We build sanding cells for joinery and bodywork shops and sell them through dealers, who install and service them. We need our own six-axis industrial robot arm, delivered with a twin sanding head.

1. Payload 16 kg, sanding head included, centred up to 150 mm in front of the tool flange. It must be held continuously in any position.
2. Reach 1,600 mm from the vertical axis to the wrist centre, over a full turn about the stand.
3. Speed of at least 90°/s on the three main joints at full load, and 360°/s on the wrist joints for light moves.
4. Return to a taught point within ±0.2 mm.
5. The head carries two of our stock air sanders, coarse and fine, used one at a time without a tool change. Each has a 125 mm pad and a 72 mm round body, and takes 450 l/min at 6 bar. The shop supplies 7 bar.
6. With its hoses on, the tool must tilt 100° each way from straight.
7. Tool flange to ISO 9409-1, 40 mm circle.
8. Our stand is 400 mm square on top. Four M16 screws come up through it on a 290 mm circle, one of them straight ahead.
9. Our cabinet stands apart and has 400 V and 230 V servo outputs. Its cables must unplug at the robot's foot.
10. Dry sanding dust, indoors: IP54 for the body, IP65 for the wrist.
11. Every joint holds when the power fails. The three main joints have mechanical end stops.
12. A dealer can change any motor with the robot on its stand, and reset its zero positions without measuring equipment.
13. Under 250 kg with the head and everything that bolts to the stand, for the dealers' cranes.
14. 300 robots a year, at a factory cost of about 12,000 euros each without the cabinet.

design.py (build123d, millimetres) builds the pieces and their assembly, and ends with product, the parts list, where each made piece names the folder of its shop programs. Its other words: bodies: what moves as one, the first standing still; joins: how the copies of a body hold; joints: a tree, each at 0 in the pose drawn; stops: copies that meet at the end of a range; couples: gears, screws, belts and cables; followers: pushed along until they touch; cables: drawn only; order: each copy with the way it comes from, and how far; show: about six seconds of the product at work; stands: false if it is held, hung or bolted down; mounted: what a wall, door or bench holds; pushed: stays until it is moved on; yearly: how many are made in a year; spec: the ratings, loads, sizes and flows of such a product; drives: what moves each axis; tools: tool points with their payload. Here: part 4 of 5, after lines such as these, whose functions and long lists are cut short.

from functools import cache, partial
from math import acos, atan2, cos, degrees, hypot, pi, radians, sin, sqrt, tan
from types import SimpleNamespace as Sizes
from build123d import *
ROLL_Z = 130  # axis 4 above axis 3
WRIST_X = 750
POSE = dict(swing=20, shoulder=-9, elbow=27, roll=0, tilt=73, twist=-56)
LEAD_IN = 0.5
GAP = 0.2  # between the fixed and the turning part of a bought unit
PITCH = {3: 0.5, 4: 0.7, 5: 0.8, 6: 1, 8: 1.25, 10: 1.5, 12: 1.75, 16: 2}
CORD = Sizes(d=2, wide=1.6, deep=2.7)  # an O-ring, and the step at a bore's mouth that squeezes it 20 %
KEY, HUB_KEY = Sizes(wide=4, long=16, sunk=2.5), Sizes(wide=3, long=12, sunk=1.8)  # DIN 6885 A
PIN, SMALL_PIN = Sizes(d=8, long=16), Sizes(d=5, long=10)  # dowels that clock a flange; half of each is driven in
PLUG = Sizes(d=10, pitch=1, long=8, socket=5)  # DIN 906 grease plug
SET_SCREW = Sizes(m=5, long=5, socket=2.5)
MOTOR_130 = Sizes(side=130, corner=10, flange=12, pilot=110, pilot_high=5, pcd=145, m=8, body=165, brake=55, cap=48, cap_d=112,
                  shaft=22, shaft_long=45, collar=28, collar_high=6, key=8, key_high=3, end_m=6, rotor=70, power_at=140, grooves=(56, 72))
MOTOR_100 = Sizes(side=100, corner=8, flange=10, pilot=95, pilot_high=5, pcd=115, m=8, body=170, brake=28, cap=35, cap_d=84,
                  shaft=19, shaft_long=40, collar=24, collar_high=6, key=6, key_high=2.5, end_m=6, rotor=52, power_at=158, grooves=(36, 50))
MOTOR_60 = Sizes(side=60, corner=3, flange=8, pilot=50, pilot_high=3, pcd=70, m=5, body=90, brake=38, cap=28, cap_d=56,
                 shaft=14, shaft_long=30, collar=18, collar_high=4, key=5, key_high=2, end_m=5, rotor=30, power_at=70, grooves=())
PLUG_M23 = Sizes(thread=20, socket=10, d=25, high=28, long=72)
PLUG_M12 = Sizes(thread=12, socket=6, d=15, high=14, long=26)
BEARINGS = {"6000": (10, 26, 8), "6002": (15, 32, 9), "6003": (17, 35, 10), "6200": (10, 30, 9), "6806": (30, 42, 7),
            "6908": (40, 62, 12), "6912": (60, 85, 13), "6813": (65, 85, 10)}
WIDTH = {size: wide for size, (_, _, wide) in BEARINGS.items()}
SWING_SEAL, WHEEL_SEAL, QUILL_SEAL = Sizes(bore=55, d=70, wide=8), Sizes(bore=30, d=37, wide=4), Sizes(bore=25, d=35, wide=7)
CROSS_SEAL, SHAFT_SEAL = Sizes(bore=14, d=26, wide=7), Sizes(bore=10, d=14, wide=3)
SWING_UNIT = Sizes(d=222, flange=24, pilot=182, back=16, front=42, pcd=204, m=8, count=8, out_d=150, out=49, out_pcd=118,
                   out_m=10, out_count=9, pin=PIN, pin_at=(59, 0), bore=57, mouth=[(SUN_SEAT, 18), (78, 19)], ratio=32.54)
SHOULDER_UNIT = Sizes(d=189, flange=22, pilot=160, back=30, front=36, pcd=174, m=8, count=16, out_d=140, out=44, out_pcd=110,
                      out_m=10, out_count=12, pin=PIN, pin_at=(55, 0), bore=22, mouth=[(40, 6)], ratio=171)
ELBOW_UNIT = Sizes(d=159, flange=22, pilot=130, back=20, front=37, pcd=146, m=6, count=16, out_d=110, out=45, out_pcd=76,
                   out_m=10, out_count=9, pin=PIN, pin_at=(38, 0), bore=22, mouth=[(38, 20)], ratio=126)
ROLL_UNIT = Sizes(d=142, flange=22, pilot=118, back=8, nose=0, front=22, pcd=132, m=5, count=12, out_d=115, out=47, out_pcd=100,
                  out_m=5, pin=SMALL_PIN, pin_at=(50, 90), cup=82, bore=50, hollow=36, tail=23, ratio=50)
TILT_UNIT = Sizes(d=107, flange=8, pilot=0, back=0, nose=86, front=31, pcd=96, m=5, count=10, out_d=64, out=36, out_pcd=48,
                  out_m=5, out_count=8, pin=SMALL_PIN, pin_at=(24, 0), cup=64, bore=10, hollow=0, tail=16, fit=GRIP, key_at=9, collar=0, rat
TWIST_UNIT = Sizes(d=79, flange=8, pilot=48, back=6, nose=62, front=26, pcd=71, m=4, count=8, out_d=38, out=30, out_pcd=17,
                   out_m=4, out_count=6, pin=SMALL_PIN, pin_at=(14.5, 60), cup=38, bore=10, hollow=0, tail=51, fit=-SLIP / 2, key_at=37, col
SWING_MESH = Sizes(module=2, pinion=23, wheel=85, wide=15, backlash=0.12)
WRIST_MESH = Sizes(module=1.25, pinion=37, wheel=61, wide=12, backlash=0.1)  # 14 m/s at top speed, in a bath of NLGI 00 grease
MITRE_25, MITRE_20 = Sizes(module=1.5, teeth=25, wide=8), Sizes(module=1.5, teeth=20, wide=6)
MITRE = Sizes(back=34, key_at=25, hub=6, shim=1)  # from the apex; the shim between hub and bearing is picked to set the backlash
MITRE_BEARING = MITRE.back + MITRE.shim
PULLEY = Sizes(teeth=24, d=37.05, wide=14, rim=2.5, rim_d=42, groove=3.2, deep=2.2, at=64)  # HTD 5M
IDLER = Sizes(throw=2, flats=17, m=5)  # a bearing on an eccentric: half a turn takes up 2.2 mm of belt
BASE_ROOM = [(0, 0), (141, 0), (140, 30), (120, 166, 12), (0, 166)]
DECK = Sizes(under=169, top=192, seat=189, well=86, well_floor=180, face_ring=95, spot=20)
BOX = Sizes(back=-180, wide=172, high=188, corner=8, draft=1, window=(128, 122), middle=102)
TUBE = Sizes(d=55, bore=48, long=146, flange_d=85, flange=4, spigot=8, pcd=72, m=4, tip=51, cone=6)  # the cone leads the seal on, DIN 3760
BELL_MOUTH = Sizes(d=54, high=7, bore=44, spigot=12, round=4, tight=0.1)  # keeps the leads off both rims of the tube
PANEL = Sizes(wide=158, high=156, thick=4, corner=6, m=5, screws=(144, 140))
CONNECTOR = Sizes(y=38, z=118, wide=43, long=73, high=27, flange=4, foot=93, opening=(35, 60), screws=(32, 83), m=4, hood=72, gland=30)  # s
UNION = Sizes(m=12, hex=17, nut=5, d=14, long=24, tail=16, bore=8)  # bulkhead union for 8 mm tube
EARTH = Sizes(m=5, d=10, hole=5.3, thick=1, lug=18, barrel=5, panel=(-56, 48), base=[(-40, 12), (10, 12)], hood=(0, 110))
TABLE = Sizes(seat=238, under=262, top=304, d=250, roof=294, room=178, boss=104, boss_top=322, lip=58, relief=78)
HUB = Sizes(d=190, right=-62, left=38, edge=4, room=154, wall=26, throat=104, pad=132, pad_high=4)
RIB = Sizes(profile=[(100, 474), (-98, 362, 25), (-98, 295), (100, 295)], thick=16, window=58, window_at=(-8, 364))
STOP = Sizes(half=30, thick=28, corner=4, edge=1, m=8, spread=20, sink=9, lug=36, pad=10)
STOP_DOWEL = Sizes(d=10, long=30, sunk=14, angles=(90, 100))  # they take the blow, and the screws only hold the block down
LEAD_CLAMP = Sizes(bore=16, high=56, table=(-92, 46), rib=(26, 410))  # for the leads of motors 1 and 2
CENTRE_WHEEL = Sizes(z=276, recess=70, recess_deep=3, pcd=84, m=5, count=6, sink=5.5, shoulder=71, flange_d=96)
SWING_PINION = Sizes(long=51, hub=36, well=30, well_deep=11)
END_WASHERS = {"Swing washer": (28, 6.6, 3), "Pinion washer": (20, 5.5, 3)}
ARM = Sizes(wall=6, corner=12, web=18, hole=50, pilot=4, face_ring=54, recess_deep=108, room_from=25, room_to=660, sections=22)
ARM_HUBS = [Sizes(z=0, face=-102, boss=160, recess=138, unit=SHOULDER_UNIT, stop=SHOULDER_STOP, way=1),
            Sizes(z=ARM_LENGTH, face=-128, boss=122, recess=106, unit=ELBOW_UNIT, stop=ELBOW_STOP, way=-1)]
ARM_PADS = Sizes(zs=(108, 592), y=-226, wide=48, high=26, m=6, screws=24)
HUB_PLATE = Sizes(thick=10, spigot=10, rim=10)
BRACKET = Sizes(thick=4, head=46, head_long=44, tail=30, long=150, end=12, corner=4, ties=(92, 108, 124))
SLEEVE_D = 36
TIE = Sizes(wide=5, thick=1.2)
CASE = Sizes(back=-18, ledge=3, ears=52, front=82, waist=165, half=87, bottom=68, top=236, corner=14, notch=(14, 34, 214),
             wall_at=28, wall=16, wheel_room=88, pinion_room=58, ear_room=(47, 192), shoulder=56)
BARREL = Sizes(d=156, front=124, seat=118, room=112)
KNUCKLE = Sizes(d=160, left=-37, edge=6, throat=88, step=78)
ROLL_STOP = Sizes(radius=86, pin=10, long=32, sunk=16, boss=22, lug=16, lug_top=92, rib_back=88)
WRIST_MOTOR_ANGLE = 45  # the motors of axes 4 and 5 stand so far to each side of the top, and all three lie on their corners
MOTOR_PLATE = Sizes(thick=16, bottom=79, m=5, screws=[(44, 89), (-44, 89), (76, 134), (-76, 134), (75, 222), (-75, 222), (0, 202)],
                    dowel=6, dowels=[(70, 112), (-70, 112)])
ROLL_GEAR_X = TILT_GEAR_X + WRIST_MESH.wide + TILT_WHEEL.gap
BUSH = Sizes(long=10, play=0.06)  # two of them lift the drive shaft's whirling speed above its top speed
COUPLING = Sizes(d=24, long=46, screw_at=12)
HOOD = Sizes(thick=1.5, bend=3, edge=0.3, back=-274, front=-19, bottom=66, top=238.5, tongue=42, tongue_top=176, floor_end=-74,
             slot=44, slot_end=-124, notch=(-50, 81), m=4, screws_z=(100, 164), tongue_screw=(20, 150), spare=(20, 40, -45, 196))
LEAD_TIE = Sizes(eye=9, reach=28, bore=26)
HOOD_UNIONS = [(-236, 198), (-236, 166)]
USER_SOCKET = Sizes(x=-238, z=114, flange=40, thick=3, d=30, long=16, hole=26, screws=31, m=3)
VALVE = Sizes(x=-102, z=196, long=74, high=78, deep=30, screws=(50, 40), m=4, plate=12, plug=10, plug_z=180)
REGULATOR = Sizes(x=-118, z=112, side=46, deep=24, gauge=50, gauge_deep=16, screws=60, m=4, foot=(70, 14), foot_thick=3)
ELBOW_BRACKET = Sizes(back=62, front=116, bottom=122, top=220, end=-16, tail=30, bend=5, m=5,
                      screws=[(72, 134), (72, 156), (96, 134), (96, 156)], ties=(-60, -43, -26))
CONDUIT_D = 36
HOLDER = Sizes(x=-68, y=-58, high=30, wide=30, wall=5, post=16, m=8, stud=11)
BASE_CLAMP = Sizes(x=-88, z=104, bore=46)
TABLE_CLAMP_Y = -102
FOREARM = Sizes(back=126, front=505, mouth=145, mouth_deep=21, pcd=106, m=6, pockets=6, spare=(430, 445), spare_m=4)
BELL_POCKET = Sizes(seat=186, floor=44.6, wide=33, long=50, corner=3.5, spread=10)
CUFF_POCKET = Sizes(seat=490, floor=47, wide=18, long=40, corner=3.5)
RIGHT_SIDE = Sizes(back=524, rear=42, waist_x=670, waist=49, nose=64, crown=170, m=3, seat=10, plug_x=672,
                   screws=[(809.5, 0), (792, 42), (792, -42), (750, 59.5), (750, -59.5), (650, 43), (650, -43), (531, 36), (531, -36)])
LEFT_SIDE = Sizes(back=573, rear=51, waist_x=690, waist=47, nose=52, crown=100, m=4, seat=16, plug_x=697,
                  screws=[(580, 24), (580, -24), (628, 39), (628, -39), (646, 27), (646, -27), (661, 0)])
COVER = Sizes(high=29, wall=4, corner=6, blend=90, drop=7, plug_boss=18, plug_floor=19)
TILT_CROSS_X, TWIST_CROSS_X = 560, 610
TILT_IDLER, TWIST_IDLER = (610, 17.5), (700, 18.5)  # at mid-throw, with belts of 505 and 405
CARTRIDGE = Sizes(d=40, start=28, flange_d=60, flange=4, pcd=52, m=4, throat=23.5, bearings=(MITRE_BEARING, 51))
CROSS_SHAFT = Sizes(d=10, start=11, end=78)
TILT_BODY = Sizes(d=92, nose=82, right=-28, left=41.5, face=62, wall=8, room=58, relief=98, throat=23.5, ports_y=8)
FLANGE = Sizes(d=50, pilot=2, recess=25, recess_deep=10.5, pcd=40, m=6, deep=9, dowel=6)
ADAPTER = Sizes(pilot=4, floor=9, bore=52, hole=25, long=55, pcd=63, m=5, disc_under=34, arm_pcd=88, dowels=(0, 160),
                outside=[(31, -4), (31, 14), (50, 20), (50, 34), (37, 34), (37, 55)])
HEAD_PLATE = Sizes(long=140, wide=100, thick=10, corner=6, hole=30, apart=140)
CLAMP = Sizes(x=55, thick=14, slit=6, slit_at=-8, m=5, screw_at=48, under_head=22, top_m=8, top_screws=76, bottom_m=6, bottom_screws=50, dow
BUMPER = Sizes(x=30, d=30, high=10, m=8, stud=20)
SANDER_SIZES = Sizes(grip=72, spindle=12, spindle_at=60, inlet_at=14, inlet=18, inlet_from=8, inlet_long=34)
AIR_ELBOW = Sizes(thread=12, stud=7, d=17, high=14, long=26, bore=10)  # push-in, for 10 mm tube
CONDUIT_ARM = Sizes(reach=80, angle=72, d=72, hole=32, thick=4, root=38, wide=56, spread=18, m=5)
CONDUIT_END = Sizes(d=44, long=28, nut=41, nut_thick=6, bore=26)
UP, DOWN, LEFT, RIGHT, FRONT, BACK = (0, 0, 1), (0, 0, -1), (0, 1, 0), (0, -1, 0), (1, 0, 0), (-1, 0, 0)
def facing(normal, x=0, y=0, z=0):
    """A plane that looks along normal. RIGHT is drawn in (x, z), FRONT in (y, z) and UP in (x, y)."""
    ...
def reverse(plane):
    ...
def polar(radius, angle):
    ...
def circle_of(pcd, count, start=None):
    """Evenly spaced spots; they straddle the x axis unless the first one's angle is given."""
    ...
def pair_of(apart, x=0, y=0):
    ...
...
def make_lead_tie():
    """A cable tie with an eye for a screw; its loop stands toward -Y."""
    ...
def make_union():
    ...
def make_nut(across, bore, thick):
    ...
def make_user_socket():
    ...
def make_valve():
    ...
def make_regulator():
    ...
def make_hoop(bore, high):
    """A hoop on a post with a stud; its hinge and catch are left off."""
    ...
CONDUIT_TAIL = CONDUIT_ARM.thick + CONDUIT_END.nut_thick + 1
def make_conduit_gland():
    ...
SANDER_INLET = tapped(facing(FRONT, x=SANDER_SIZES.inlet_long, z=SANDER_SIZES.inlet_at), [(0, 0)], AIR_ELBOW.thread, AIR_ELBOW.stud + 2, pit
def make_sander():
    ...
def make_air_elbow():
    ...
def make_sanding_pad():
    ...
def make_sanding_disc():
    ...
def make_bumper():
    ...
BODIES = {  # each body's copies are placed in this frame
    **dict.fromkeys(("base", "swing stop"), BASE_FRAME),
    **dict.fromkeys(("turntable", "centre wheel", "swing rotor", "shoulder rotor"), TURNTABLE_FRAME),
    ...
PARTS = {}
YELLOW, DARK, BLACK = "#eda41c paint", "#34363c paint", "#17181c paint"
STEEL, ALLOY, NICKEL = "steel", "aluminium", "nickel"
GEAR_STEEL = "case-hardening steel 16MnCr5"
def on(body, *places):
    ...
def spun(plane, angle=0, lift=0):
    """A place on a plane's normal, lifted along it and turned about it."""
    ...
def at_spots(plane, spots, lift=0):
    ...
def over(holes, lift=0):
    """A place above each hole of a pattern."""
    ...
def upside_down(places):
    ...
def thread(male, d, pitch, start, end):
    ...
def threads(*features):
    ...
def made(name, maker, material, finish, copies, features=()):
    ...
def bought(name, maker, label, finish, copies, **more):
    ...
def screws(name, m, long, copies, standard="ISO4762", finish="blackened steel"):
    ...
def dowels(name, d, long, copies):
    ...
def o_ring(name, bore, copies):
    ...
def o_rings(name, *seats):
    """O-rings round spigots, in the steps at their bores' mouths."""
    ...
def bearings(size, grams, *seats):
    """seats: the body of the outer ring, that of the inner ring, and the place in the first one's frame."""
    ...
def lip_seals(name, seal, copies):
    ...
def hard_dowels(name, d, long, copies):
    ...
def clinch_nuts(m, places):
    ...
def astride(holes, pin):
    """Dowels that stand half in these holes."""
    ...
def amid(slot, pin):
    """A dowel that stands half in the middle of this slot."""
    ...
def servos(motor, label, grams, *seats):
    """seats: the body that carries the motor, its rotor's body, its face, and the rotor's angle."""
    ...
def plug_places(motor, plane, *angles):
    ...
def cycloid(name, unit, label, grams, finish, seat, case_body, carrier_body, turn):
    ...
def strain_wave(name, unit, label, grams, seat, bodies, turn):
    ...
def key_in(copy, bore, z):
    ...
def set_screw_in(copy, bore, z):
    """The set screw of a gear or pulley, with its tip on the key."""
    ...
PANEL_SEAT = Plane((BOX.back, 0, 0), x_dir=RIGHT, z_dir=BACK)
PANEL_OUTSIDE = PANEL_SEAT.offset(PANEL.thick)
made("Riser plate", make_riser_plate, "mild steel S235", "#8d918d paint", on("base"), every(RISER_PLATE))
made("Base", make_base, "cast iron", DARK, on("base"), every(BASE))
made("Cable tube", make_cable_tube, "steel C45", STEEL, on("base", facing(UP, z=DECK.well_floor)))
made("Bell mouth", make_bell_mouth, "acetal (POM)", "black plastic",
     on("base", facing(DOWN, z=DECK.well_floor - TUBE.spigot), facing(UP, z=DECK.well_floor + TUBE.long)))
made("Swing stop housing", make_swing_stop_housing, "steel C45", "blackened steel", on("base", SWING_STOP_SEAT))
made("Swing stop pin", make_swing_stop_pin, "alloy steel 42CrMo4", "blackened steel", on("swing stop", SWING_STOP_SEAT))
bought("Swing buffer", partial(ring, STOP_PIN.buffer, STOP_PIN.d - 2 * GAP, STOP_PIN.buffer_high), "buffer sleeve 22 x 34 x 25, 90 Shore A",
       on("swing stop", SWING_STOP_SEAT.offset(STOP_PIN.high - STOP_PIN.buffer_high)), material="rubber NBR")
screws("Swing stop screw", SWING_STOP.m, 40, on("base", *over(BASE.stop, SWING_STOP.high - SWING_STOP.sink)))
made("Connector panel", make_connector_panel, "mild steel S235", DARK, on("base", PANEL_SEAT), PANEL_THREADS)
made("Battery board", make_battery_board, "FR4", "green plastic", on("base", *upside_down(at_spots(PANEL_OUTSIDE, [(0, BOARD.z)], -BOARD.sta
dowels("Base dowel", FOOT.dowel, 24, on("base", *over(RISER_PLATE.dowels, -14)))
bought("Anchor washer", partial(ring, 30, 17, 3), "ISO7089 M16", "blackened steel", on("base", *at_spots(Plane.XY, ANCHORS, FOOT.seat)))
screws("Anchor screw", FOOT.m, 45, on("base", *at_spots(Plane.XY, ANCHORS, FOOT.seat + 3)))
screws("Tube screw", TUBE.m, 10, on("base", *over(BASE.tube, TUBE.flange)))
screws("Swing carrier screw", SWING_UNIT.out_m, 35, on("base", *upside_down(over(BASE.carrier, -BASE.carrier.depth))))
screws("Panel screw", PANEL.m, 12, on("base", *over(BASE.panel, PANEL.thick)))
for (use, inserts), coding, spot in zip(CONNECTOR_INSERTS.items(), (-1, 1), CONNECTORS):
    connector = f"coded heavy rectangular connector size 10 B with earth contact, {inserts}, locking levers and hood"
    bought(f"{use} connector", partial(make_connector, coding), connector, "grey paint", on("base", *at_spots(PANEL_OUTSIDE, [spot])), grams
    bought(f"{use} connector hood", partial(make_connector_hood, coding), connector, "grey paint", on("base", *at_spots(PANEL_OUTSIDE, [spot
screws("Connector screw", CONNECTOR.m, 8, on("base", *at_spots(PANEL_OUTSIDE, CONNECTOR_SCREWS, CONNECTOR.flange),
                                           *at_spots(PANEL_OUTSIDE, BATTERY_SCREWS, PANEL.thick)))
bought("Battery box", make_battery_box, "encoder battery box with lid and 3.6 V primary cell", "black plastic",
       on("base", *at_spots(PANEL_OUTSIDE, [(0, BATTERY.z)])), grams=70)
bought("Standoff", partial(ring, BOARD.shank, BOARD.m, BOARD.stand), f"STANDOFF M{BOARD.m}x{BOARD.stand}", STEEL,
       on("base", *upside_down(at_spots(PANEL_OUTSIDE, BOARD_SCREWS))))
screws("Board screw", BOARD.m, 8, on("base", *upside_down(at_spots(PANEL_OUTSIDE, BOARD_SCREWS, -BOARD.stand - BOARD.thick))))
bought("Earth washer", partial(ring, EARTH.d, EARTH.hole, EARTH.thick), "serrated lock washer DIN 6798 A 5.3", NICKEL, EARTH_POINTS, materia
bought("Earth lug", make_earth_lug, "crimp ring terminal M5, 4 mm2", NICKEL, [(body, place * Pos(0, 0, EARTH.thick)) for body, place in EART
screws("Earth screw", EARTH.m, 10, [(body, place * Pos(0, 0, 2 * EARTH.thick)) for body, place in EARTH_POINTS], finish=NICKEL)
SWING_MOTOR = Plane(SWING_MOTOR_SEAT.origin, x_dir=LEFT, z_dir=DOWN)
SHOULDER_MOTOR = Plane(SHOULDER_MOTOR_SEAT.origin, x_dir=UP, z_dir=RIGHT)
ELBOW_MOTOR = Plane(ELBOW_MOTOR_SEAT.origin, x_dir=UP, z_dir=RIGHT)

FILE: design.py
ROLL_MOTOR, TILT_MOTOR = (Plane((PLATE_BACK, *spot), x_dir=(0, side, -1), z_dir=FRONT) for spot, side in zip(WRIST_MOTORS, (-1, 1)))
TWIST_MOTOR = Plane((TWIST_MOTOR_X, 0, ROLL_Z), x_dir=ROLL_MOTOR.x_dir, z_dir=FRONT)
MESH_ANGLE = 2 * WRIST_MOTOR_ANGLE  # turns a pinion's tooth toward its wheel
ROLL_PINION_ANGLE = MESH_ANGLE * (1 + WRIST_MESH.wheel / WRIST_MESH.pinion)  # both wheels' teeth are in line, so it slides in through the first
servos(MOTOR_130, "AC servo motor 130 frame 400 V 2.5 kW 8 N m 3000 rpm with 24 V brake and absolute encoder", 12500,
       ("turntable", "swing rotor", SWING_MOTOR, 180), ("turntable", "shoulder rotor", SHOULDER_MOTOR, 0))
servos(MOTOR_100, "AC servo motor 100 frame 400 V 1.5 kW 4.8 N m 3000 rpm (5000 top) with 24 V brake and absolute encoder", 6200,
       ("upper arm", "elbow rotor", ELBOW_MOTOR, 0))
servos(MOTOR_60, "AC servo motor 60 frame 230 V 400 W 1.27 N m 3000 rpm (6000 top) with 24 V brake and absolute encoder", 1700,
       ("upper arm", "roll rotor", ROLL_MOTOR, ROLL_PINION_ANGLE), ("upper arm", "tilt rotor", TILT_MOTOR, -MESH_ANGLE),
       ("upper arm", "twist rotor", TWIST_MOTOR, 90 + WRIST_MOTOR_ANGLE))
LARGE_PLUGS = plug_places(MOTOR_130, SWING_MOTOR, -30, -34) + plug_places(MOTOR_130, SHOULDER_MOTOR, -14, -24)
SMALL_PLUGS = [*plug_places(MOTOR_100, ELBOW_MOTOR, -90, -90), *plug_places(MOTOR_60, ROLL_MOTOR, -160, 180),
               *plug_places(MOTOR_60, TILT_MOTOR, 160, 180), *plug_places(MOTOR_60, TWIST_MOTOR, 160, 150)]
bought("Motor plug M23", partial(make_plug, PLUG_M23), "angled keyed motor plug M23, 30 A", NICKEL, on("turntable", *LARGE_PLUGS),
       grams=130, threads=[thread(False, PLUG_M23.thread, 1, (0, 0, 0), (0, 0, PLUG_M23.socket))])
bought("Motor plug M12", partial(make_plug, PLUG_M12), "angled keyed miniature motor plug, 14 A", "black plastic", on("upper arm", *SMALL_PLUGS),
       grams=20, threads=[thread(False, PLUG_M12.thread, 1, (0, 0, 0), (0, 0, PLUG_M12.socket))])
screws("Large motor screw", MOTOR_130.m, 25, on("turntable", *over(TURNTABLE.swing_motor, MOTOR_130.flange), *over(TURNTABLE.shoulder_motor, MOTOR_130.flange)))
screws("Elbow motor screw", MOTOR_100.m, 25, on("upper arm", *over(ELBOW.motor, MOTOR_100.flange)))
screws("Wrist motor screw", MOTOR_60.m, 16, on("upper arm", *(place for motor in (ROLL_MOTOR, TILT_MOTOR)
                                                             for place in at_spots(reverse(motor), circle_of(MOTOR_60.pcd, 4), MOTOR_60.flange))))
screws("Spacer screw", MOTOR_60.m, 70, on("upper arm", *at_spots(reverse(TWIST_MOTOR), circle_of(MOTOR_60.pcd, 4), MOTOR_60.flange)))

# Axis 1
SWING_NAME = "hollow cycloidal reducer size 50C with main bearings and sun gear, 32.54:1, 490 N m"
CENTRE_WHEEL_PLACE = spun(Plane.XY, 90 + 180 / SWING_MESH.wheel, CENTRE_WHEEL.z)
SWING_WASHER_AT = MOTOR_130.collar_high + SWING_PINION.long - SWING_PINION.well_deep
made("Turntable", make_turntable, "ductile iron", YELLOW, on("turntable"), every(TURNTABLE))
cycloid("Swing", SWING_UNIT, SWING_NAME, 13600, STEEL, SWING_SEAT, "turntable", "base", POSE["swing"])
bought("Swing sun gear", make_sun_gear, SWING_NAME, STEEL, on("centre wheel", CENTRE_WHEEL_PLACE), grams=1000, threads=threads(SUN_HOLES))
made("Centre wheel", make_centre_wheel, GEAR_STEEL, STEEL, on("centre wheel", CENTRE_WHEEL_PLACE))
made("Swing pinion", make_swing_pinion, GEAR_STEEL, STEEL, on("swing rotor", spun(SWING_MOTOR, 180, MOTOR_130.collar_high)))
bought("Swing washer", partial(ring, *END_WASHERS["Swing washer"]), "shaft end washer 6.6 x 28 x 3", STEEL,
       on("swing rotor", SWING_MOTOR.offset(SWING_WASHER_AT)), material="steel C45")
screws("Swing pinion screw", MOTOR_130.end_m, 16, on("swing rotor", SWING_MOTOR.offset(SWING_WASHER_AT + END_WASHERS["Swing washer"][2])))
screws("Centre wheel screw", CENTRE_WHEEL.m, 20, on("centre wheel", *(CENTRE_WHEEL_PLACE * p for p in over(CENTRE_WHEEL_HOLES.screws, -CENTRE_WHEEL.sink))))
screws("Swing case screw", SWING_UNIT.m, 40, on("turntable", *over(TURNTABLE.swing_case, SWING_UNIT.flange)))
lip_seals("Lip seal", SWING_SEAL, on("turntable", facing(UP, z=SWING_SEAL_Z)))

# Axes 2 and 3
SHOULDER_NAME = "cycloidal reducer size 80N with main bearings and input gear, 171:1, 784 N m"
ELBOW_NAME = "cycloidal reducer size 42N with main bearings and input gear, 126:1, 412 N m"
ARM_BRACKETS = [spun(holes.plane, angle) for holes, angle in zip(ARM_BRACKET_HOLES, (0, 180))]
made("Lower arm", make_lower_arm, "ductile iron", YELLOW, on("lower arm"), [*every(ARM_ENDS[0]), *every(ARM_ENDS[1]), *ARM_BRACKET_HOLES])
cycloid("Shoulder", SHOULDER_UNIT, SHOULDER_NAME, 9300, YELLOW, SHOULDER_SEAT, "turntable", "lower arm", -POSE["shoulder"])
cycloid("Elbow", ELBOW_UNIT, ELBOW_NAME, 6300, YELLOW, ELBOW_SEAT, "upper arm", "lower arm", POSE["elbow"])
bought("Shoulder input gear", partial(make_input_gear, MOTOR_130, SHOULDER_UNIT, HUB_WIDE), SHOULDER_NAME, STEEL, on("shoulder rotor", SHOULDER_MOTOR), grams=380)
bought("Elbow input gear", partial(make_input_gear, MOTOR_100, ELBOW_UNIT, CASE.half + KNUCKLE.left), ELBOW_NAME, STEEL, on("elbow rotor", ELBOW_MOTOR), grams=260)
screws("Input gear screw", MOTOR_130.end_m, 20, on("shoulder rotor", SHOULDER_MOTOR.offset(input_screw_at(MOTOR_130)))
       + on("elbow rotor", ELBOW_MOTOR.offset(input_screw_at(MOTOR_100))))
screws("Shoulder case screw", SHOULDER_UNIT.m, 35, on("turntable", *over(TURNTABLE.shoulder_case, SHOULDER_UNIT.flange)), finish=YELLOW)
screws("Elbow case screw", ELBOW_UNIT.m, 30, on("upper arm", *over(ELBOW.case, ELBOW_UNIT.flange)), finish=YELLOW)
made("Shoulder plate", make_shoulder_plate, "steel C45", YELLOW, on("lower arm", ARM_ENDS[0].hole.plane), [hub_plate_sizes(SHOULDER_UNIT).port])
made("Elbow plate", make_elbow_plate, "steel C45", YELLOW, on("lower arm", ARM_ENDS[1].hole.plane), [hub_plate_sizes(ELBOW_UNIT).port])
screws("Shoulder hub screw", SHOULDER_UNIT.out_m, 45, on("lower arm", *at_spots(ARM_ENDS[0].hole.plane, ARM_ENDS[0].screws.spots, HUB_PLATE.thick)), finish=YELLOW)
screws("Elbow hub screw", ELBOW_UNIT.out_m, 45, on("lower arm", *at_spots(ARM_ENDS[1].hole.plane, ARM_ENDS[1].screws.spots, HUB_PLATE.thick)), finish=YELLOW)
STOP_BLOCKS = [spun(end.stop.plane, angle) for end, angle in zip(ARM_ENDS, (180, 0))]
made("Shoulder stop block", make_shoulder_stop_block, "steel C45", "blackened steel", on("lower arm", STOP_BLOCKS[0]))
made("Stop block", make_stop_block, "steel C45", "blackened steel", on("lower arm", STOP_BLOCKS[1]))
made("Stop pad", make_stop_pad, "rubber NBR", "black rubber",
     on("lower arm", *(place * Rot(0, 0, 90 + side * STOP.half) * facing(way, x=sum(hub.stop) / 2, z=STOP.thick / 2).location
                       for place, hub in zip(STOP_BLOCKS, ARM_HUBS) for side, way in ((-1, RIGHT), (1, LEFT)))))
hard_dowels("Stop dowel", STOP_DOWEL.d, STOP_DOWEL.long, on("lower arm", *(place for end in ARM_ENDS for place in over(end.stop_dowels, -STOP_DOWEL.sunk))))
hard_dowels("Carrier dowel", PIN.d, PIN.long, on("base", amid(BASE.pin, PIN)) + on("lower arm", *(amid(end.pin, PIN) for end in ARM_ENDS)))
screws("Stop screw", STOP.m, 30, on("lower arm", *(place for end in ARM_ENDS for place in over(end.stop, STOP.thick - STOP.sink))))
made("Arm bracket", make_arm_bracket, "structural steel S355", BLACK, on("lower arm", *ARM_BRACKETS))
screws("Arm bracket screw", ARM_PADS.m, 12, on("lower arm", *(place for holes in ARM_BRACKET_HOLES for place in over(holes, BRACKET.thick))))

# Elbow housing and the first stages of axes 4 to 6
ROLL_AXIS, FOREARM_AXIS = facing(FRONT, z=ROLL_Z), facing(FRONT)
TILT_WHEEL_ANGLE = 90 - WRIST_MOTOR_ANGLE + 180 / WRIST_MESH.wheel
ROLL_WHEEL_PLACE = spun(ROLL_AXIS, TILT_WHEEL_ANGLE)
# Of the places in which the tilt wheel meshes, the one that turns the tube least
TUBE_ANGLE = min((TILT_WHEEL_ANGLE - k * 360 / WRIST_MESH.wheel for k in range(WRIST_MESH.wheel)), key=abs)
TUBE_PLACE = spun(FOREARM_AXIS, TUBE_ANGLE)
PINION_ENDS = [(body, motor.offset(MOTOR_60.collar_high + sizes.long))
               for body, motor, sizes in (("roll rotor", ROLL_MOTOR, PINIONS.roll), ("tilt rotor", TILT_MOTOR, PINIONS.tilt))]
made("Elbow housing", make_elbow_housing, "aluminium A356", YELLOW, on("upper arm"), every(ELBOW))
made("Motor plate", make_motor_plate, "aluminium 6061-T6", ALLOY, on("upper arm", facing(FRONT, x=PLATE_BACK)), every(MOTOR_PLATE_HOLES))
made("Motor spacer", make_motor_spacer, "aluminium 6061-T6", ALLOY, on("upper arm", TWIST_MOTOR))
dowels("Plate dowel", MOTOR_PLATE.dowel, 20, on("upper arm", *over(ELBOW.dowels, -ELBOW.dowels.depth)))
screws("Motor plate screw", MOTOR_PLATE.m, 30, on("upper arm", *over(ELBOW.plate, MOTOR_PLATE.thick)))
made("Roll pinion", make_roll_pinion, GEAR_STEEL, STEEL, on("roll rotor", spun(ROLL_MOTOR, ROLL_PINION_ANGLE, MOTOR_60.collar_high)))
made("Tilt pinion", make_tilt_pinion, GEAR_STEEL, STEEL, on("tilt rotor", spun(TILT_MOTOR, -MESH_ANGLE, MOTOR_60.collar_high)))
bought("Pinion washer", partial(ring, *END_WASHERS["Pinion washer"]), "shaft end washer 5.5 x 20 x 3", STEEL,
       on(*PINION_ENDS[0]) + on(*PINION_ENDS[1]), material="steel C45")
screws("Roll pinion screw", MOTOR_60.end_m, 35, on("roll rotor", PINION_ENDS[0][1].offset(END_WASHERS["Pinion washer"][2])))
screws("Tilt pinion screw", MOTOR_60.end_m, 16, on("tilt rotor", PINION_ENDS[1][1].offset(END_WASHERS["Pinion washer"][2])))
made("Roll wheel", make_roll_wheel, GEAR_STEEL, STEEL, on("roll wheel", ROLL_WHEEL_PLACE))
made("Tilt wheel", make_tilt_wheel, GEAR_STEEL, STEEL, on("drive tube", TUBE_PLACE))
made("Coupling", make_coupling, "steel C45", STEEL, on("twist rotor", FOREARM_AXIS.offset(COUPLING_X)), every(COUPLING_HOLES))
screws("Coupling screw", SET_SCREW.m, SET_SCREW.long,
       on("twist rotor", facing(RIGHT, COUPLING_X + COUPLING.screw_at, -MOTOR_60.shaft / 2 - SET_SCREW.long)), "ISO4026")
strain_wave("Roll", ROLL_UNIT, "hollow strain wave reducer size 32 with crossed-roller bearing and seals, 50:1, 76 N m", 3100,
            ROLL_SEAT, ("upper arm", "forearm", "roll wheel"), POSE["roll"])
PARTS["Roll wave generator"].copies = on("roll wheel", ROLL_WHEEL_PLACE * Pos(0, 0, BARREL.seat))
screws("Roll case screw", ROLL_UNIT.m, 35, on("upper arm", *over(ELBOW.roll_case, ROLL_UNIT.flange)))
hard_dowels("Roll stop pin", ROLL_STOP.pin, ROLL_STOP.long, on("upper arm", *over(ELBOW.stop_pin, -ROLL_STOP.sunk)))
bought("Key", partial(make_key, KEY), "parallel key DIN 6885 A 4 x 4 x 16", STEEL,
       on("roll wheel", ROLL_WHEEL_PLACE * Pos(ROLL_SPIGOT / 2 - KEY.sunk, 0, ROLL_KEY_X)), material="steel C45")
WHEEL_SEAL_AT = WIDTH["6806"] + LEAD_IN
lip_seals("Wheel seal", WHEEL_SEAL, on("upper arm", reverse(ROLL_AXIS.offset(CASE.back - WHEEL_SEAL_AT)))
          + on("roll wheel", ROLL_AXIS.offset(ROLL_GEAR_X + WHEEL_SEAL_AT)))

# Hood and dress pack
HOOD_LEFT, HOOD_INSIDE = facing(LEFT, y=CASE.half + HOOD.thick), facing(RIGHT, y=CASE.half)
SLEEVE_X, SLEEVE_Z = ELBOW_BRACKET.front - ELBOW_BRACKET.tail / 2, ELBOW_BRACKET.top + SLEEVE_D / 2
UNION_NAME = "push-in bulkhead union for 8 mm tube, with nut"
made("Hood", make_hood, "steel DC01", DARK, on("upper arm"))
made("Hood back", make_hood_back, "steel DC01", DARK, on("upper arm"))
made("Cowl", make_cowl, "steel DC01", DARK, on("upper arm"))
screws("Hood screw", HOOD.m, 10, on("upper arm", *at_spots(HOOD_LEFT, flipped(HOOD_SCREWS)), *over(ELBOW.hood, HOOD.thick + TIE.thick),
                                   *at_spots(ELBOW_SEAT, HOOD_SCREWS, HOOD.thick)), "ISO7380")
bought("Lead tie", make_lead_tie, "cable tie 5 x 150 with screw eye", "white plastic", on("upper arm", *over(ELBOW.hood, HOOD.thick)), material="PA6", flexible=True)
bought("Air union", make_union, UNION_NAME, NICKEL, on("base", *at_spots(PANEL_OUTSIDE, PANEL_UNIONS)) + on("upper arm", *at_spots(HOOD_LEFT, flipped(HOOD_UNIONS))),
       grams=25, threads=[thread(True, UNION.m, 1, (0, 0, 0), (0, 0, -UNION.tail))])
bought("Union nut", partial(make_nut, UNION.hex, UNION.m, UNION.nut), "panel nut M12 x 1", NICKEL,
       on("base", *upside_down(at_spots(PANEL_SEAT, PANEL_UNIONS))) + on("upper arm", *at_spots(HOOD_INSIDE, HOOD_UNIONS)),
       grams=5, threads=[thread(False, UNION.m, 1, (0, 0, 0), (0, 0, UNION.nut))])
bought("User socket", make_user_socket, "round flange socket, 12 poles 5 A", NICKEL,
       on("upper arm", *at_spots(HOOD_LEFT, [(USER_SOCKET.x, -USER_SOCKET.z)])), grams=40)
screws("Socket screw", USER_SOCKET.m, 8, on("upper arm", *at_spots(HOOD_LEFT, flipped(SOCKET_SCREWS), USER_SOCKET.thick)), finish=NICKEL)
bought("Valve block", make_valve, "manifold with two self-piloted 3/2 solenoid air valves, 900 l/min, 24 V 2 W", "dark grey plastic",
       on("upper arm", *at_spots(HOOD_LEFT, [(VALVE.x, -VALVE.z)])), grams=320)
bought("Regulator", make_regulator, "air pressure regulator with gauge and twin 8 mm inlet, 10 bar", "dark grey plastic",
       on("upper arm", *at_spots(HOOD_LEFT, [(REGULATOR.x, -REGULATOR.z)])), grams=180)
screws("Valve screw", VALVE.m, 16, on("upper arm", *at_spots(HOOD_LEFT, flipped(VALVE_SCREWS), VALVE.plate)))
screws("Regulator screw", REGULATOR.m, 8, on("upper arm", *at_spots(HOOD_LEFT, flipped(REGULATOR_SCREWS), REGULATOR.foot_thick)))
clinch_nuts(USER_SOCKET.m, at_spots(HOOD_INSIDE, SOCKET_SCREWS))
clinch_nuts(VALVE.m, at_spots(HOOD_INSIDE, VALVE_SCREWS + REGULATOR_SCREWS))
clinch_nuts(EARTH.m, [reverse(HOOD_EARTH.offset(-HOOD.thick))])
made("Elbow bracket", make_elbow_bracket, "structural steel S355", BLACK, on("upper arm"))
screws("Elbow bracket screw", ELBOW_BRACKET.m, 12, on("upper arm", *over(ELBOW.bracket, BRACKET.thick)))
bought("Cable tie", make_cable_tie, "cable tie 5 x 200", "white plastic",
       on("lower arm", *(bracket * Pos(0, -at, -SLEEVE_D / 2) * Rot(90, 0, 0) for bracket in ARM_BRACKETS for at in BRACKET.ties))
       + on("upper arm", *(facing(LEFT, SLEEVE_X, y, SLEEVE_Z) for y in ELBOW_BRACKET.ties)), material="PA6", flexible=True)
STUD = [thread(True, HOLDER.m, PITCH[HOLDER.m], (0, 0, 0), (0, 0, -HOLDER.stud))]
bought("Conduit holder", partial(make_hoop, CONDUIT_D, HOLDER.high), "clamp for 36 mm conduit, ribbed to lock its corrugations, with M8 stud", "black plastic",
       on("upper arm", facing(UP, HOLDER.x, HOLDER.y, HOOD.top)), grams=50, threads=STUD)
bought("Base cable clamp", partial(make_hoop, BASE_CLAMP.bore, BASE_ROOM[-1][1] - BASE_CLAMP.z),
       "lined cable clamp 46 mm on a steel post with M8 stud", "black plastic",
       on("base", facing(DOWN, x=BASE_CLAMP.x, z=BASE_ROOM[-1][1])), grams=90, threads=STUD)
bought("Table cable clamp", partial(make_hoop, SLEEVE_D, RIB.window_at[1] - TABLE.top), "lined cable clamp 36 mm on a steel post with M8 stud", "black plastic",
       on("turntable", spun(TURNTABLE.clamp.plane, 90)), grams=85, threads=STUD)
LEAD_CLAMPS = [spun(holes.plane, 90) for holes in (TURNTABLE.table_leads, TURNTABLE.rib_leads)]
bought("Lead clamp", partial(make_hoop, LEAD_CLAMP.bore, LEAD_CLAMP.high), "lined cable clamp 16 mm on a steel post with M8 stud", "black plastic",
       on("turntable", *LEAD_CLAMPS), grams=70, threads=STUD)

# Forearm and wrist
TILT_CROSS, TWIST_CROSS = facing(RIGHT, x=TILT_CROSS_X), facing(LEFT, x=TWIST_CROSS_X)
TILT_AXIS, CENTRE_AXIS = facing(RIGHT, x=WRIST_X), facing(LEFT)
HALF_TOOTH = 180 / MITRE_20.teeth
CROSS_SHAFTS = (on("tilt cross", spun(TILT_CROSS, 180 + TUBE_ANGLE)) + on("twist cross", spun(TWIST_CROSS, HALF_TOOTH))
                + on("centre shaft", spun(CENTRE_AXIS, 90 + HALF_TOOTH)))
CARTRIDGES = [("forearm", "tilt cross", TILT_CROSS), ("forearm", "twist cross", TWIST_CROSS), ("hand", "centre shaft", CENTRE_AXIS)]
RIM_IN, RIM_OUT = Pos(0, 0, PULLEY.at), Pos(0, 0, PULLEY.at + PULLEY.wide) * Rot(180, 0, 0)
BELT_Y = PULLEY.at + PULLEY.wide / 2
made("Forearm", make_forearm, "aluminium A356", YELLOW, on("forearm"))
screws("Bell screw", ROLL_UNIT.out_m, 30, on("forearm", *at_spots(FOREARM_AXIS, BELL_SCREWS, BELL_POCKET.seat)), finish=YELLOW)
screws("Cuff screw", FOREARM.m, 25, on("forearm", *over(WRIST_HOUSING.cuff, FOREARM.front - CUFF_POCKET.seat)), finish=YELLOW)
made("Drive tube", make_drive_tube, "structural steel S355", STEEL, on("drive tube", TUBE_PLACE))
made("Tilt quill", make_tilt_quill, "steel C45", STEEL, on("drive tube", TUBE_PLACE))
made("Drive shaft", make_drive_shaft, "steel C45", STEEL, on("twist rotor", FOREARM_AXIS))

bought("Shaft bush", make_shaft_bush, "PTFE-lined wrapped plain bearing 10 x 12 x 10", STEEL,
       on("drive tube", *(FOREARM_AXIS.offset(x) for x in (TUBE_ENDS[0] + 1, TUBE_ENDS[1] - 1 - BUSH.long))), grams=2.4)
lip_seals("Quill seal", QUILL_SEAL, on("forearm", facing(BACK, x=QUILL_SEAL_X)))
lip_seals("Shaft seal", SHAFT_SEAL, on("drive tube", facing(BACK, x=SHAFT_SEAL_X)))
lip_seals("Cross seal", CROSS_SEAL, [copy for body, _, axis in CARTRIDGES for copy in on(body, axis.offset(CROSS_COLLAR[0] + LEAD_IN))])
made("Input sleeve", make_input_sleeve, "aluminium 6061-T6", ALLOY, on("forearm", FOREARM_AXIS))
made("Wrist housing", make_wrist_housing, "aluminium A356", YELLOW, on("forearm"), every(WRIST_HOUSING))
made("Cartridge", make_cartridge, "steel C45", STEEL, on("forearm", TILT_CROSS, TWIST_CROSS))
made("Trunnion", make_trunnion, "steel C45", STEEL, on("hand", CENTRE_AXIS))
screws("Cartridge screw", CARTRIDGE.m, 12, on("forearm", *over(WRIST_HOUSING.tilt_cross_screws, CARTRIDGE.flange),
                                              *over(WRIST_HOUSING.twist_cross_screws, CARTRIDGE.flange))
       + on("hand", *over(TILTING_BODY.trunnion, CARTRIDGE.flange)))
bought("Circlip", make_circlip, "internal circlip DIN 472 26", "blackened steel",
       [copy for body, _, axis in CARTRIDGES for copy in on(body, axis.offset(CIRCLIP_AT))],
       material="spring steel", flexible=True)
made("Cross shaft", make_cross_shaft, "steel C45", STEEL, CROSS_SHAFTS)
MITRES = {
    "Tube mitre gear": (MITRE_25, BEARINGS["6003"][0], on("drive tube", spun(facing(BACK, x=TILT_CROSS_X), -TUBE_ANGLE))),
    "Tilt mitre gear": (MITRE_25, CROSS_SHAFT.d, CROSS_SHAFTS[:1]),
    "Twist mitre gear": (MITRE_20, CROSS_SHAFT.d, on("twist rotor", facing(FRONT, x=TWIST_CROSS_X)) + CROSS_SHAFTS[1:] + on("twist input", FOREARM_AXIS)),
}
for mitre_name, (mitre, mitre_bore, mitre_copies) in MITRES.items():
    bought(mitre_name, partial(make_mitre_gear, mitre, mitre_bore), f"hardened mitre gear module {mitre.module}, {mitre.teeth} teeth, bore {mitre_bore} with keyway",
           STEEL, mitre_copies, material=GEAR_STEEL, threads=threads(mitre_screw_hole(mitre_bore)))
MITRE_HUBS = [(copy, bore, MITRE.key_at) for _, bore, copies in MITRES.values() for copy in copies]
for shim_name, shim_d, shim_bore in (("Quill shim", 24, BEARINGS["6003"][0]), ("Gear shim", 16, CROSS_SHAFT.d)):
    bought(shim_name, partial(ring, shim_d, shim_bore + GAP / 2, MITRE.shim), f"shim washer DIN 988 {shim_bore} x {shim_d} x {MITRE.shim}", STEEL,
           [(body, place * Pos(0, 0, MITRE.back)) for (body, place), bore, _ in MITRE_HUBS if bore == shim_bore], material="spring steel")
PULLEYS = [(body, place * rim) for (body, place), rim in zip(CROSS_SHAFTS + on("tilt input", spun(TILT_AXIS, 180)), (RIM_IN, RIM_IN, RIM_OUT, RIM_OUT))]
KEYED_HUBS = MITRE_HUBS + [(copy, CROSS_SHAFT.d, PULLEY.wide / 2) for copy in PULLEYS]
KEYED_SHAFTS = ["Tilt quill-1", "Cross shaft-1", "Drive shaft-1", "Cross shaft-2", "Cross shaft-3", "Twist wave generator-1",
                "Cross shaft-1", "Cross shaft-2", "Cross shaft-3", "Tilt wave generator-1"]
made("Pulley", make_pulley, "aluminium 7075-T6", ALLOY, PULLEYS, every(PULLEY_HOLES))
bought("Hub key", partial(make_key, HUB_KEY), "parallel key DIN 6885 A 3 x 3 x 12", STEEL, [key_in(*hub) for hub in KEYED_HUBS], material="steel C45")
screws("Gear screw", SET_SCREW.m, SET_SCREW.long, [set_screw_in(*hub) for hub in MITRE_HUBS], "ISO4026")
screws("Pulley screw", SET_SCREW.m, SET_SCREW.long, [set_screw_in(*hub) for hub in KEYED_HUBS[len(MITRE_HUBS):]], "ISO4026")
bought("Tilt belt", partial(make_belt, TILT_CROSS_X, TILT_IDLER), "toothed belt HTD 505-5M-9", "black rubber",
       on("forearm", facing(RIGHT, y=-BELT_Y)), material="rubber CR")
bought("Twist belt", partial(make_belt, TWIST_CROSS_X, TWIST_IDLER), "toothed belt HTD 405-5M-9", "black rubber",
       on("forearm", facing(LEFT, y=BELT_Y)), material="rubber CR")
IDLERS = at_spots(right_side(), [TILT_IDLER]) + at_spots(left_side(), [TWIST_IDLER])
made("Idler eccentric", make_idler_eccentric, "steel C45", STEEL, on("forearm", *IDLERS))
screws("Idler screw", IDLER.m, 30, on("forearm", *over(WRIST_HOUSING.tilt_idler, IDLER_HIGH), *over(WRIST_HOUSING.twist_idler, IDLER_HIGH)), "ISO7380")
strain_wave("Tilt", TILT_UNIT, "flat strain wave reducer size 25 with input shaft, crossed-roller bearing and seals, 50:1, 51 N m", 1300,
            facing(LEFT, WRIST_X, TILT_OUTPUT_Y - TILT_UNIT.out), ("forearm", "hand", "tilt input"), POSE["tilt"])
PARTS["Tilt wave generator"].copies = [(body, place * Rot(0, 0, 180)) for body, place in PARTS["Tilt wave generator"].copies]
screws("Tilt case screw", TILT_UNIT.m, 16, on("forearm", *over(WRIST_HOUSING.tilt_case, TILT_UNIT.flange)))
made("Right cover", make_right_cover, "aluminium A356", YELLOW, on("forearm", right_side()), every(cover_features(RIGHT_SIDE)))
made("Left cover", make_left_cover, "aluminium A356", YELLOW, on("forearm", left_side()), every(cover_features(LEFT_SIDE)))
screws("Right cover screw", RIGHT_SIDE.m, 16, on("forearm", *over(WRIST_HOUSING.right_cover, RIGHT_SIDE.seat)), finish=YELLOW)
screws("Left cover screw", LEFT_SIDE.m, 25, on("forearm", *over(WRIST_HOUSING.left_cover, LEFT_SIDE.seat)), finish=YELLOW)
made("Tilting body", make_tilting_body, "aluminium A356", YELLOW, on("hand"), every(TILTING_BODY))
screws("Tilt output screw", TILT_UNIT.out_m, 16, on("hand", *upside_down(over(TILTING_BODY.screws, -TILT_BODY.wall))))
strain_wave("Twist", TWIST_UNIT, "strain wave reducer size 17 with input shaft, crossed-roller bearing and seals, 50:1, 21 N m", 700,
            TWIST_SEAT, ("hand", "tool", "twist input"), POSE["twist"])
screws("Twist case screw", TWIST_UNIT.m, 16, on("hand", *over(TILTING_BODY.case, TWIST_UNIT.flange)))
made("Tool flange", make_tool_flange, "steel C45", STEEL, on("tool"), every(TOOL_FLANGE))
screws("Flange screw", TWIST_UNIT.out_m, 16, on("tool", *over(TOOL_FLANGE.screws)))
hard_dowels("Wrist dowel", SMALL_PIN.d, SMALL_PIN.long, on("forearm", amid(FOREARM_ENDS.bell_pin, SMALL_PIN), *astride(FOREARM_ENDS.cuff_pin, SMALL_PIN))
            + on("hand", *astride(TILTING_BODY.pin, SMALL_PIN)) + on("tool", *astride(TOOL_FLANGE.pin, SMALL_PIN)))

# Bearings, seals and grease plugs
bearings("6813", 130, ("turntable", "centre wheel", facing(UP, z=TABLE.roof)), ("base", "centre wheel", facing(UP, z=SUN_FOOT_Z)))
bearings("6908", 110, ("upper arm", "roll wheel", ROLL_AXIS.offset(CASE.wall_at)))
bearings("6806", 25, ("upper arm", "drive tube", ROLL_AXIS.offset(CASE.back - WIDTH["6806"])), ("roll wheel", "drive tube", ROLL_AXIS.offset(ROLL_GEAR_X)))
bearings("6912", 190, ("forearm", "hand", facing(LEFT, WRIST_X, TRUNNION_BEARING_Y)))
bearings("6003", 39, *(("forearm", "drive tube", FOREARM_AXIS.offset(x)) for x in QUILL_BEARINGS_X))
bearings("6002", 30, *((body, "forearm", place * Pos(0, 0, IDLER_FOOT)) for body, place in zip(("tilt idler", "twist idler"), IDLERS)))
bearings("6000", 19, *((outer, inner, axis.offset(at)) for outer, inner, axis in CARTRIDGES for at in CARTRIDGE.bearings),
         ("hand", "twist input", FOREARM_AXIS.offset(MITRE_BEARING)))
bearings("6200", 32, ("forearm", "twist rotor", FOREARM_AXIS.offset(SHAFT_BEARING_X)))
o_rings("Swing O-ring", ("turntable", TURNTABLE.swing_seat))
o_rings("Shoulder O-ring", ("turntable", TURNTABLE.shoulder_seat))
o_rings("Pilot O-ring", ("turntable", TURNTABLE.swing_pilot), ("turntable", TURNTABLE.shoulder_pilot))
o_rings("Elbow O-ring", ("upper arm", ELBOW.seat))
o_rings("Elbow motor O-ring", ("upper arm", ELBOW.pilot))
o_rings("Roll O-ring", ("upper arm", ELBOW.roll_seat))
o_rings("Hub O-ring", *(("lower arm", end.hole) for end in ARM_ENDS))
o_rings("Tube O-ring", ("base", BASE.tube_seat))
o_rings("Sleeve O-ring", ("forearm", WRIST_HOUSING.sleeve))
o_rings("Cartridge O-ring", ("forearm", WRIST_HOUSING.tilt_cross), ("forearm", WRIST_HOUSING.twist_cross))
o_rings("Trunnion O-ring", ("hand", TILTING_BODY.room))
o_rings("Twist O-ring", ("hand", TILTING_BODY.seat))
# These two lie inside the carriers' rings of screws, so that no grease reaches the screw holes.
o_ring("Deck O-ring", DECK.face_ring, on("base", facing(UP, z=DECK.seat - CORD.wide / 2)))
o_ring("Carrier O-ring", ARM.face_ring, on("lower arm", *(end.screws.plane.offset(-CORD.wide / 2) for end in ARM_ENDS)))
# The last two plugs close sight holes over the belts, which run dry.
bought("Grease plug", make_grease_plug, "screw plug DIN 906 M10 x 1", "blackened steel",
       on("turntable", TURNTABLE.swing_inlet.plane, TURNTABLE.swing_outlet.plane, TURNTABLE.shoulder_inlet.plane)
       + on("lower arm", *(end.hole.plane.offset(HUB_PLATE.thick) for end in ARM_ENDS)) + on("upper arm", ELBOW.roll_inlet.plane, ELBOW.elbow_inlet.plane)
       + on("upper arm", *WHEEL_PORTS) + on("forearm", *WRIST_PORTS) + on("hand", TILTING_BODY.inlet.plane, TILTING_BODY.outlet.plane)
       + on("forearm", right_side(RIGHT_SIDE.plug_x).offset(COVER.high - 1), left_side(LEFT_SIDE.plug_x).offset(COVER.high - 1)),
       material="steel C45", threads=[thread(True, PLUG.d, PLUG.pitch, (0, 0, 0), (0, 0, -PLUG.long))])

# Sanding head
BOTTOM_PLATE_AT = SANDER_Z + HEAD_PLATE.apart / 2
CLAMPS = [facing(FRONT, x=x - CLAMP.thick / 2, z=SANDER_Z).location for x in (-CLAMP.x, CLAMP.x)]
SANDERS = [facing(way, z=SANDER_Z) for way in (BACK, FRONT)]
AIR_ELBOWS = [Plane((x, SANDER_SIZES.inlet_long, SANDER_Z), x_dir=DOWN, z_dir=LEFT) for x in (-SANDER_SIZES.inlet_at, SANDER_SIZES.inlet_at)]
SANDER_NAME = "air orbital sander 125 mm with vane motor and backing pad, 6 bar 200 W"
GLAND_SPOT = polar(CONDUIT_ARM.reach, CONDUIT_ARM.angle)
made("Tool adapter", make_tool_adapter, "aluminium 6061-T6", ALLOY, on("tool"), every(ADAPTER_HOLES))
dowels("Tool dowel", FLANGE.dowel, 12, on("tool", *over(TOOL_FLANGE.dowel, -TOOL_FLANGE.dowel.depth)))
screws("Adapter screw", FLANGE.m, 16, on("tool", *over(TOOL_FLANGE.tool, ADAPTER.floor)))
made("Conduit arm", make_conduit_arm, "aluminium 5052-H32", ALLOY, on("tool", spun(Plane.XY, CONDUIT_ARM.angle, ADAPTER.disc_under)))
screws("Conduit arm screw", CONDUIT_ARM.m, 10, on("tool", *over(ADAPTER_HOLES.arm, CONDUIT_ARM.thick)))
bought("Conduit gland", make_conduit_gland, "conduit gland M32 for 36 mm conduit", "black plastic", on("tool", facing(DOWN, *GLAND_SPOT, ADAPTER.disc_under)),
       material="PA6", threads=[thread(True, CONDUIT_ARM.hole, 1.5, (0, 0, 0), (0, 0, -CONDUIT_TAIL))])

bought("Gland nut", partial(make_nut, CONDUIT_END.nut, CONDUIT_ARM.hole, CONDUIT_END.nut_thick), "gland nut M32 x 1.5", NICKEL,
       on("tool", facing(UP, *GLAND_SPOT, ADAPTER.disc_under + CONDUIT_ARM.thick)),
       grams=30, threads=[thread(False, CONDUIT_ARM.hole, 1.5, (0, 0, 0), (0, 0, CONDUIT_END.nut_thick))])
made("Top plate", make_top_plate, "aluminium 6061-T6", ALLOY, on("tool", facing(UP, z=ADAPTER.long)))
made("Bottom plate", make_bottom_plate, "aluminium 6061-T6", ALLOY, on("tool", facing(UP, z=BOTTOM_PLATE_AT)))
made("Clamp plate", make_clamp_plate, "aluminium 6061-T6", ALLOY, on("tool", *CLAMPS), every(CLAMP_PLATE))
screws("Top plate screw", ADAPTER.m, 20, on("tool", *over(ADAPTER_HOLES.plate, HEAD_PLATE.thick)))
hard_dowels("Head dowel", SMALL_PIN.d, SMALL_PIN.long,
            on("tool", *astride(ADAPTER_HOLES.pins, SMALL_PIN), *(plate * place for plate in CLAMPS for place in astride(CLAMP_PLATE.pins, SMALL_PIN))))
screws("Clamp plate screw", CLAMP.top_m, 20, on("tool", *upside_down(at_spots(Plane.XY, TOP_PLATE.jaws.spots, ADAPTER.long))), finish=STEEL)
screws("Bottom plate screw", CLAMP.bottom_m, 20, on("tool", *over(BOTTOM_PLATE.jaws, BOTTOM_PLATE_AT)), "ISO7380", STEEL)
screws("Clamp screw", CLAMP.m, 35, on("tool", *(plate * place for plate in CLAMPS for place in over(CLAMP_PLATE.screw, -CLAMP_PLATE.screw.sink))))
bought("Bumper", make_bumper, "rubber bumper 30 x 10 with M8 stud", "black rubber", on("tool", *over(BOTTOM_PLATE.bumpers, BOTTOM_PLATE_AT)),
       grams=20, threads=[thread(True, BUMPER.m, PITCH[BUMPER.m], (0, 0, 0), (0, 0, -BUMPER.stud))])
bought("Stud nut", partial(make_nut, 13, BUMPER.m, 6.8), f"ISO4032 M{BUMPER.m}", STEEL,
       on("tool", *upside_down(at_spots(Plane.XY, BOTTOM_PLATE.bumpers.spots, BOTTOM_PLATE_AT)))
       + on("upper arm", facing(DOWN, HOLDER.x, HOLDER.y, HOOD.top - HOOD.thick)))
bought("Sander", make_sander, SANDER_NAME, "#2c2d33 plastic", on("tool", *SANDERS), grams=650, threads=threads(SANDER_INLET))
bought("Air elbow", make_air_elbow, "push-in elbow M12 x 1 for 10 mm tube", "black plastic", on("tool", *AIR_ELBOWS),
       grams=20, threads=[thread(True, AIR_ELBOW.thread, 1, (0, 0, 0), (0, 0, -AIR_ELBOW.stud))])
bought("Sanding pad", make_sanding_pad, SANDER_NAME, "#ecd21e plastic", on("left pad", SANDERS[0]) + on("right pad", SANDERS[1]), grams=110)
bought("Sanding disc", make_sanding_disc, "self-adhesive foam-backed sanding disc 125 mm", "#b9b7b2 plastic",
       on("left pad", SANDERS[0]) + on("right pad", SANDERS[1]), grams=20)


# ---------------------------------------------------------------- cables

def point(body, spot):
    return list((BODIES[body] * Pos(*spot)).position)


def heading(body, way):
    return list((BODIES[body] * Pos(*way)).position - BODIES[body].position)


def via(body, *stations):
    """Points of a cable's way, each (spot, direction) in the body's frame."""
    return [[body, point(body, spot), heading(body, Vector(way).normalized())] for spot, way in stations]


def beside(way, radius, angle):
    """The way of one lead that keeps its place in a bundle."""
    side, (u, v), points = Vector(1, 2, 3), polar(radius, angle), []
    for body, spot, along in way:
        along = Vector(along)
        side = (side - along * side.dot(along)).normalized()
        points.append([body, list(Vector(spot) + side * u + along.cross(side) * v), list(along)])
    return points


def into(body, place, plug):
    mouth = place * Pos(plug.long, 0, plug.high)
    return via(body, (mouth.position, -mouth.x_axis.direction))


def cable(d, finish, *ways):
    return {"d": d, "finish": finish, "through": [station for way in ways for station in way]}


def from_panel(y, z, inside=PANEL.thick):
    return via("base", ((BOX.back + inside, y, z), FRONT))


def from_connector(side, row):
    """Power leaves the left connector (side 1) and signals leave the right one."""
    return from_panel(side * CONNECTOR.y + (-7, 7)[row % 2], CONNECTOR.z - 21 + 6 * row)


SLEEVE_Y = ARM_PADS.y + SLEEVE_D / 2
UP_THE_TUBE = (via("base", *(((x, 0, BASE_CLAMP.z), FRONT) for x, _ in pair_of(HOLDER.wide, BASE_CLAMP.x)), ((-18, 0, 122), (1, 0, 1)), ((0, 0, 166), UP))
               + via("turntable", ((0, 0, DECK.well_floor + TUBE.long + BELL_MOUTH.round), UP)))
TO_THE_WINDOW = via("turntable", ((-4, -14, 354), (-0.2, -1, 0.9)), ((RIB.window_at[0], HUB.right + RIB.thick, RIB.window_at[1]), RIGHT))
SHOULDER_LOOP = (via("turntable", *(((RIB.window_at[0], TABLE_CLAMP_Y + y, RIB.window_at[1]), RIGHT) for y in (22, -16)),
                     ((-30, -215, 320), (0.15, -0.8, -0.6)), ((50, -280, 245), (1, -0.05, -0.25)))
                 + via("lower arm", ((-30, -240, -120), (0.5, 0.45, 0.7)), ((0, SLEEVE_Y, -20), UP), ((0, SLEEVE_Y, 22), UP)))
UP_THE_ARM = via("lower arm", ((0, -187, 72), (0, 0.35, 1)), ((0, -184, 160), (0, -0.15, 1)), ((0, -206, 380), UP), ((0, -190, 604), UP))
ELBOW_LOOP = (via("lower arm", ((0, SLEEVE_Y, 678), UP), ((0, SLEEVE_Y, 720), UP), ((60, -228, 840), (0.85, 0, 0.5)))
              + via("upper arm", ((SLEEVE_X, -70, SLEEVE_Z), LEFT), ((SLEEVE_X, -22, SLEEVE_Z), LEFT)))
INTO_THE_HOOD = via("upper arm", ((88, 9, 242), (-1, 0.8, 0.1)), ((48, 12, 242), (-1, -0.2, -0.1)), ((-30, 0, 232), (-1, 0, -0.1)), ((-192, 0, 212), BACK))
TRUNK = UP_THE_TUBE + TO_THE_WINDOW + SHOULDER_LOOP + UP_THE_ARM + ELBOW_LOOP
HOLDER_Z = HOOD.top + HOLDER.high
CONDUIT = (via("upper arm", ((HOLDER.x - HOLDER.wide, HOLDER.y, HOLDER_Z), FRONT), ((HOLDER.x + HOLDER.wide, HOLDER.y, HOLDER_Z), FRONT),
               ((110, -66, 276), (1, -0.05, -0.05)))
           + via("forearm", ((450, -72, 104), (1, -0.05, -0.12)), ((660, -76, 76), (1, 0.1, 0)), ((824, 6, 98), (0.5, 0.85, -0.1)),
                 ((820, 70, -14), (-0.35, 0.2, -1)))
           + via("tool", ((*GLAND_SPOT, 0), UP), ((*GLAND_SPOT, ADAPTER.disc_under - 6), UP)))


def near_motor_lead(d, side, row, angle, plug, *stations):
    way, finish = beside(UP_THE_TUBE, 17, angle), "orange rubber" if side > 0 else "green rubber"
    return cable(d, finish, from_connector(side, row), way, via("turntable", *stations), into("turntable", LARGE_PLUGS[plug], PLUG_M23))


def clamped(k, way, *offset):
    """A lead's station in one of the turntable's small clamps."""
    return (LEAD_CLAMPS[k] * Pos(0, 0, LEAD_CLAMP.high)).position + Vector(offset), way


def earth_end(k, way=1):
    """A wire leaves (way 1) or enters the barrel of that earth lug."""
    body, place = PARTS["Earth lug"].copies[k]
    return [[body, list((place * Pos(0, -EARTH.lug, (EARTH.barrel + EARTH.thick) / 2)).position), list(-way * place.y_axis.direction)]]


def round_the_barrel(y, z):
    return via("upper arm", ((98 + y, 12, 238), (-0.2, 1, -0.1)), ((70, 88 + y, 192 + z), (-0.7, 0.6, -0.4)),
               ((HOOD.tongue_screw[0], 99 + y, HOOD.tongue_screw[1] + LEAD_TIE.reach + z), (-1, 0, -0.1)))


def elbow_motor_lead(d, side, row, place, plug, out):
    return cable(d, "black rubber", from_connector(side, row), beside(TRUNK, *place), round_the_barrel(out, -out),
                 via("upper arm", ((-62, 104 + 3 * out, 112), (0, 0.3, -1))), into("upper arm", SMALL_PLUGS[plug], PLUG_M12))


def hood_lead(d, finish, start, place, end, *stations):
    return cable(d, finish, start, beside(TRUNK + INTO_THE_HOOD, *place), via("upper arm", *stations), end)


def wrist_motor_lead(d, side, row, place, plug, *stations):
    return hood_lead(d, "orange rubber", from_connector(side, row), place, into("upper arm", SMALL_PLUGS[plug], PLUG_M12), *stations)


def air_tube(*stations, d=UNION.bore):
    return cable(d, "white plastic", via("upper arm", *stations))


def regulator_inlet(side):
    return (REGULATOR.x - REGULATOR.side / 2, HOOD_Y + REGULATOR.deep / 2, REGULATOR.z + side * REGULATOR.side / 4), FRONT


HOOD_Y = CASE.half + HOOD.thick
PORT_Y, VALVE_TOP = HOOD_Y + VALVE.plate / 2, VALVE.z + VALVE.high / 2
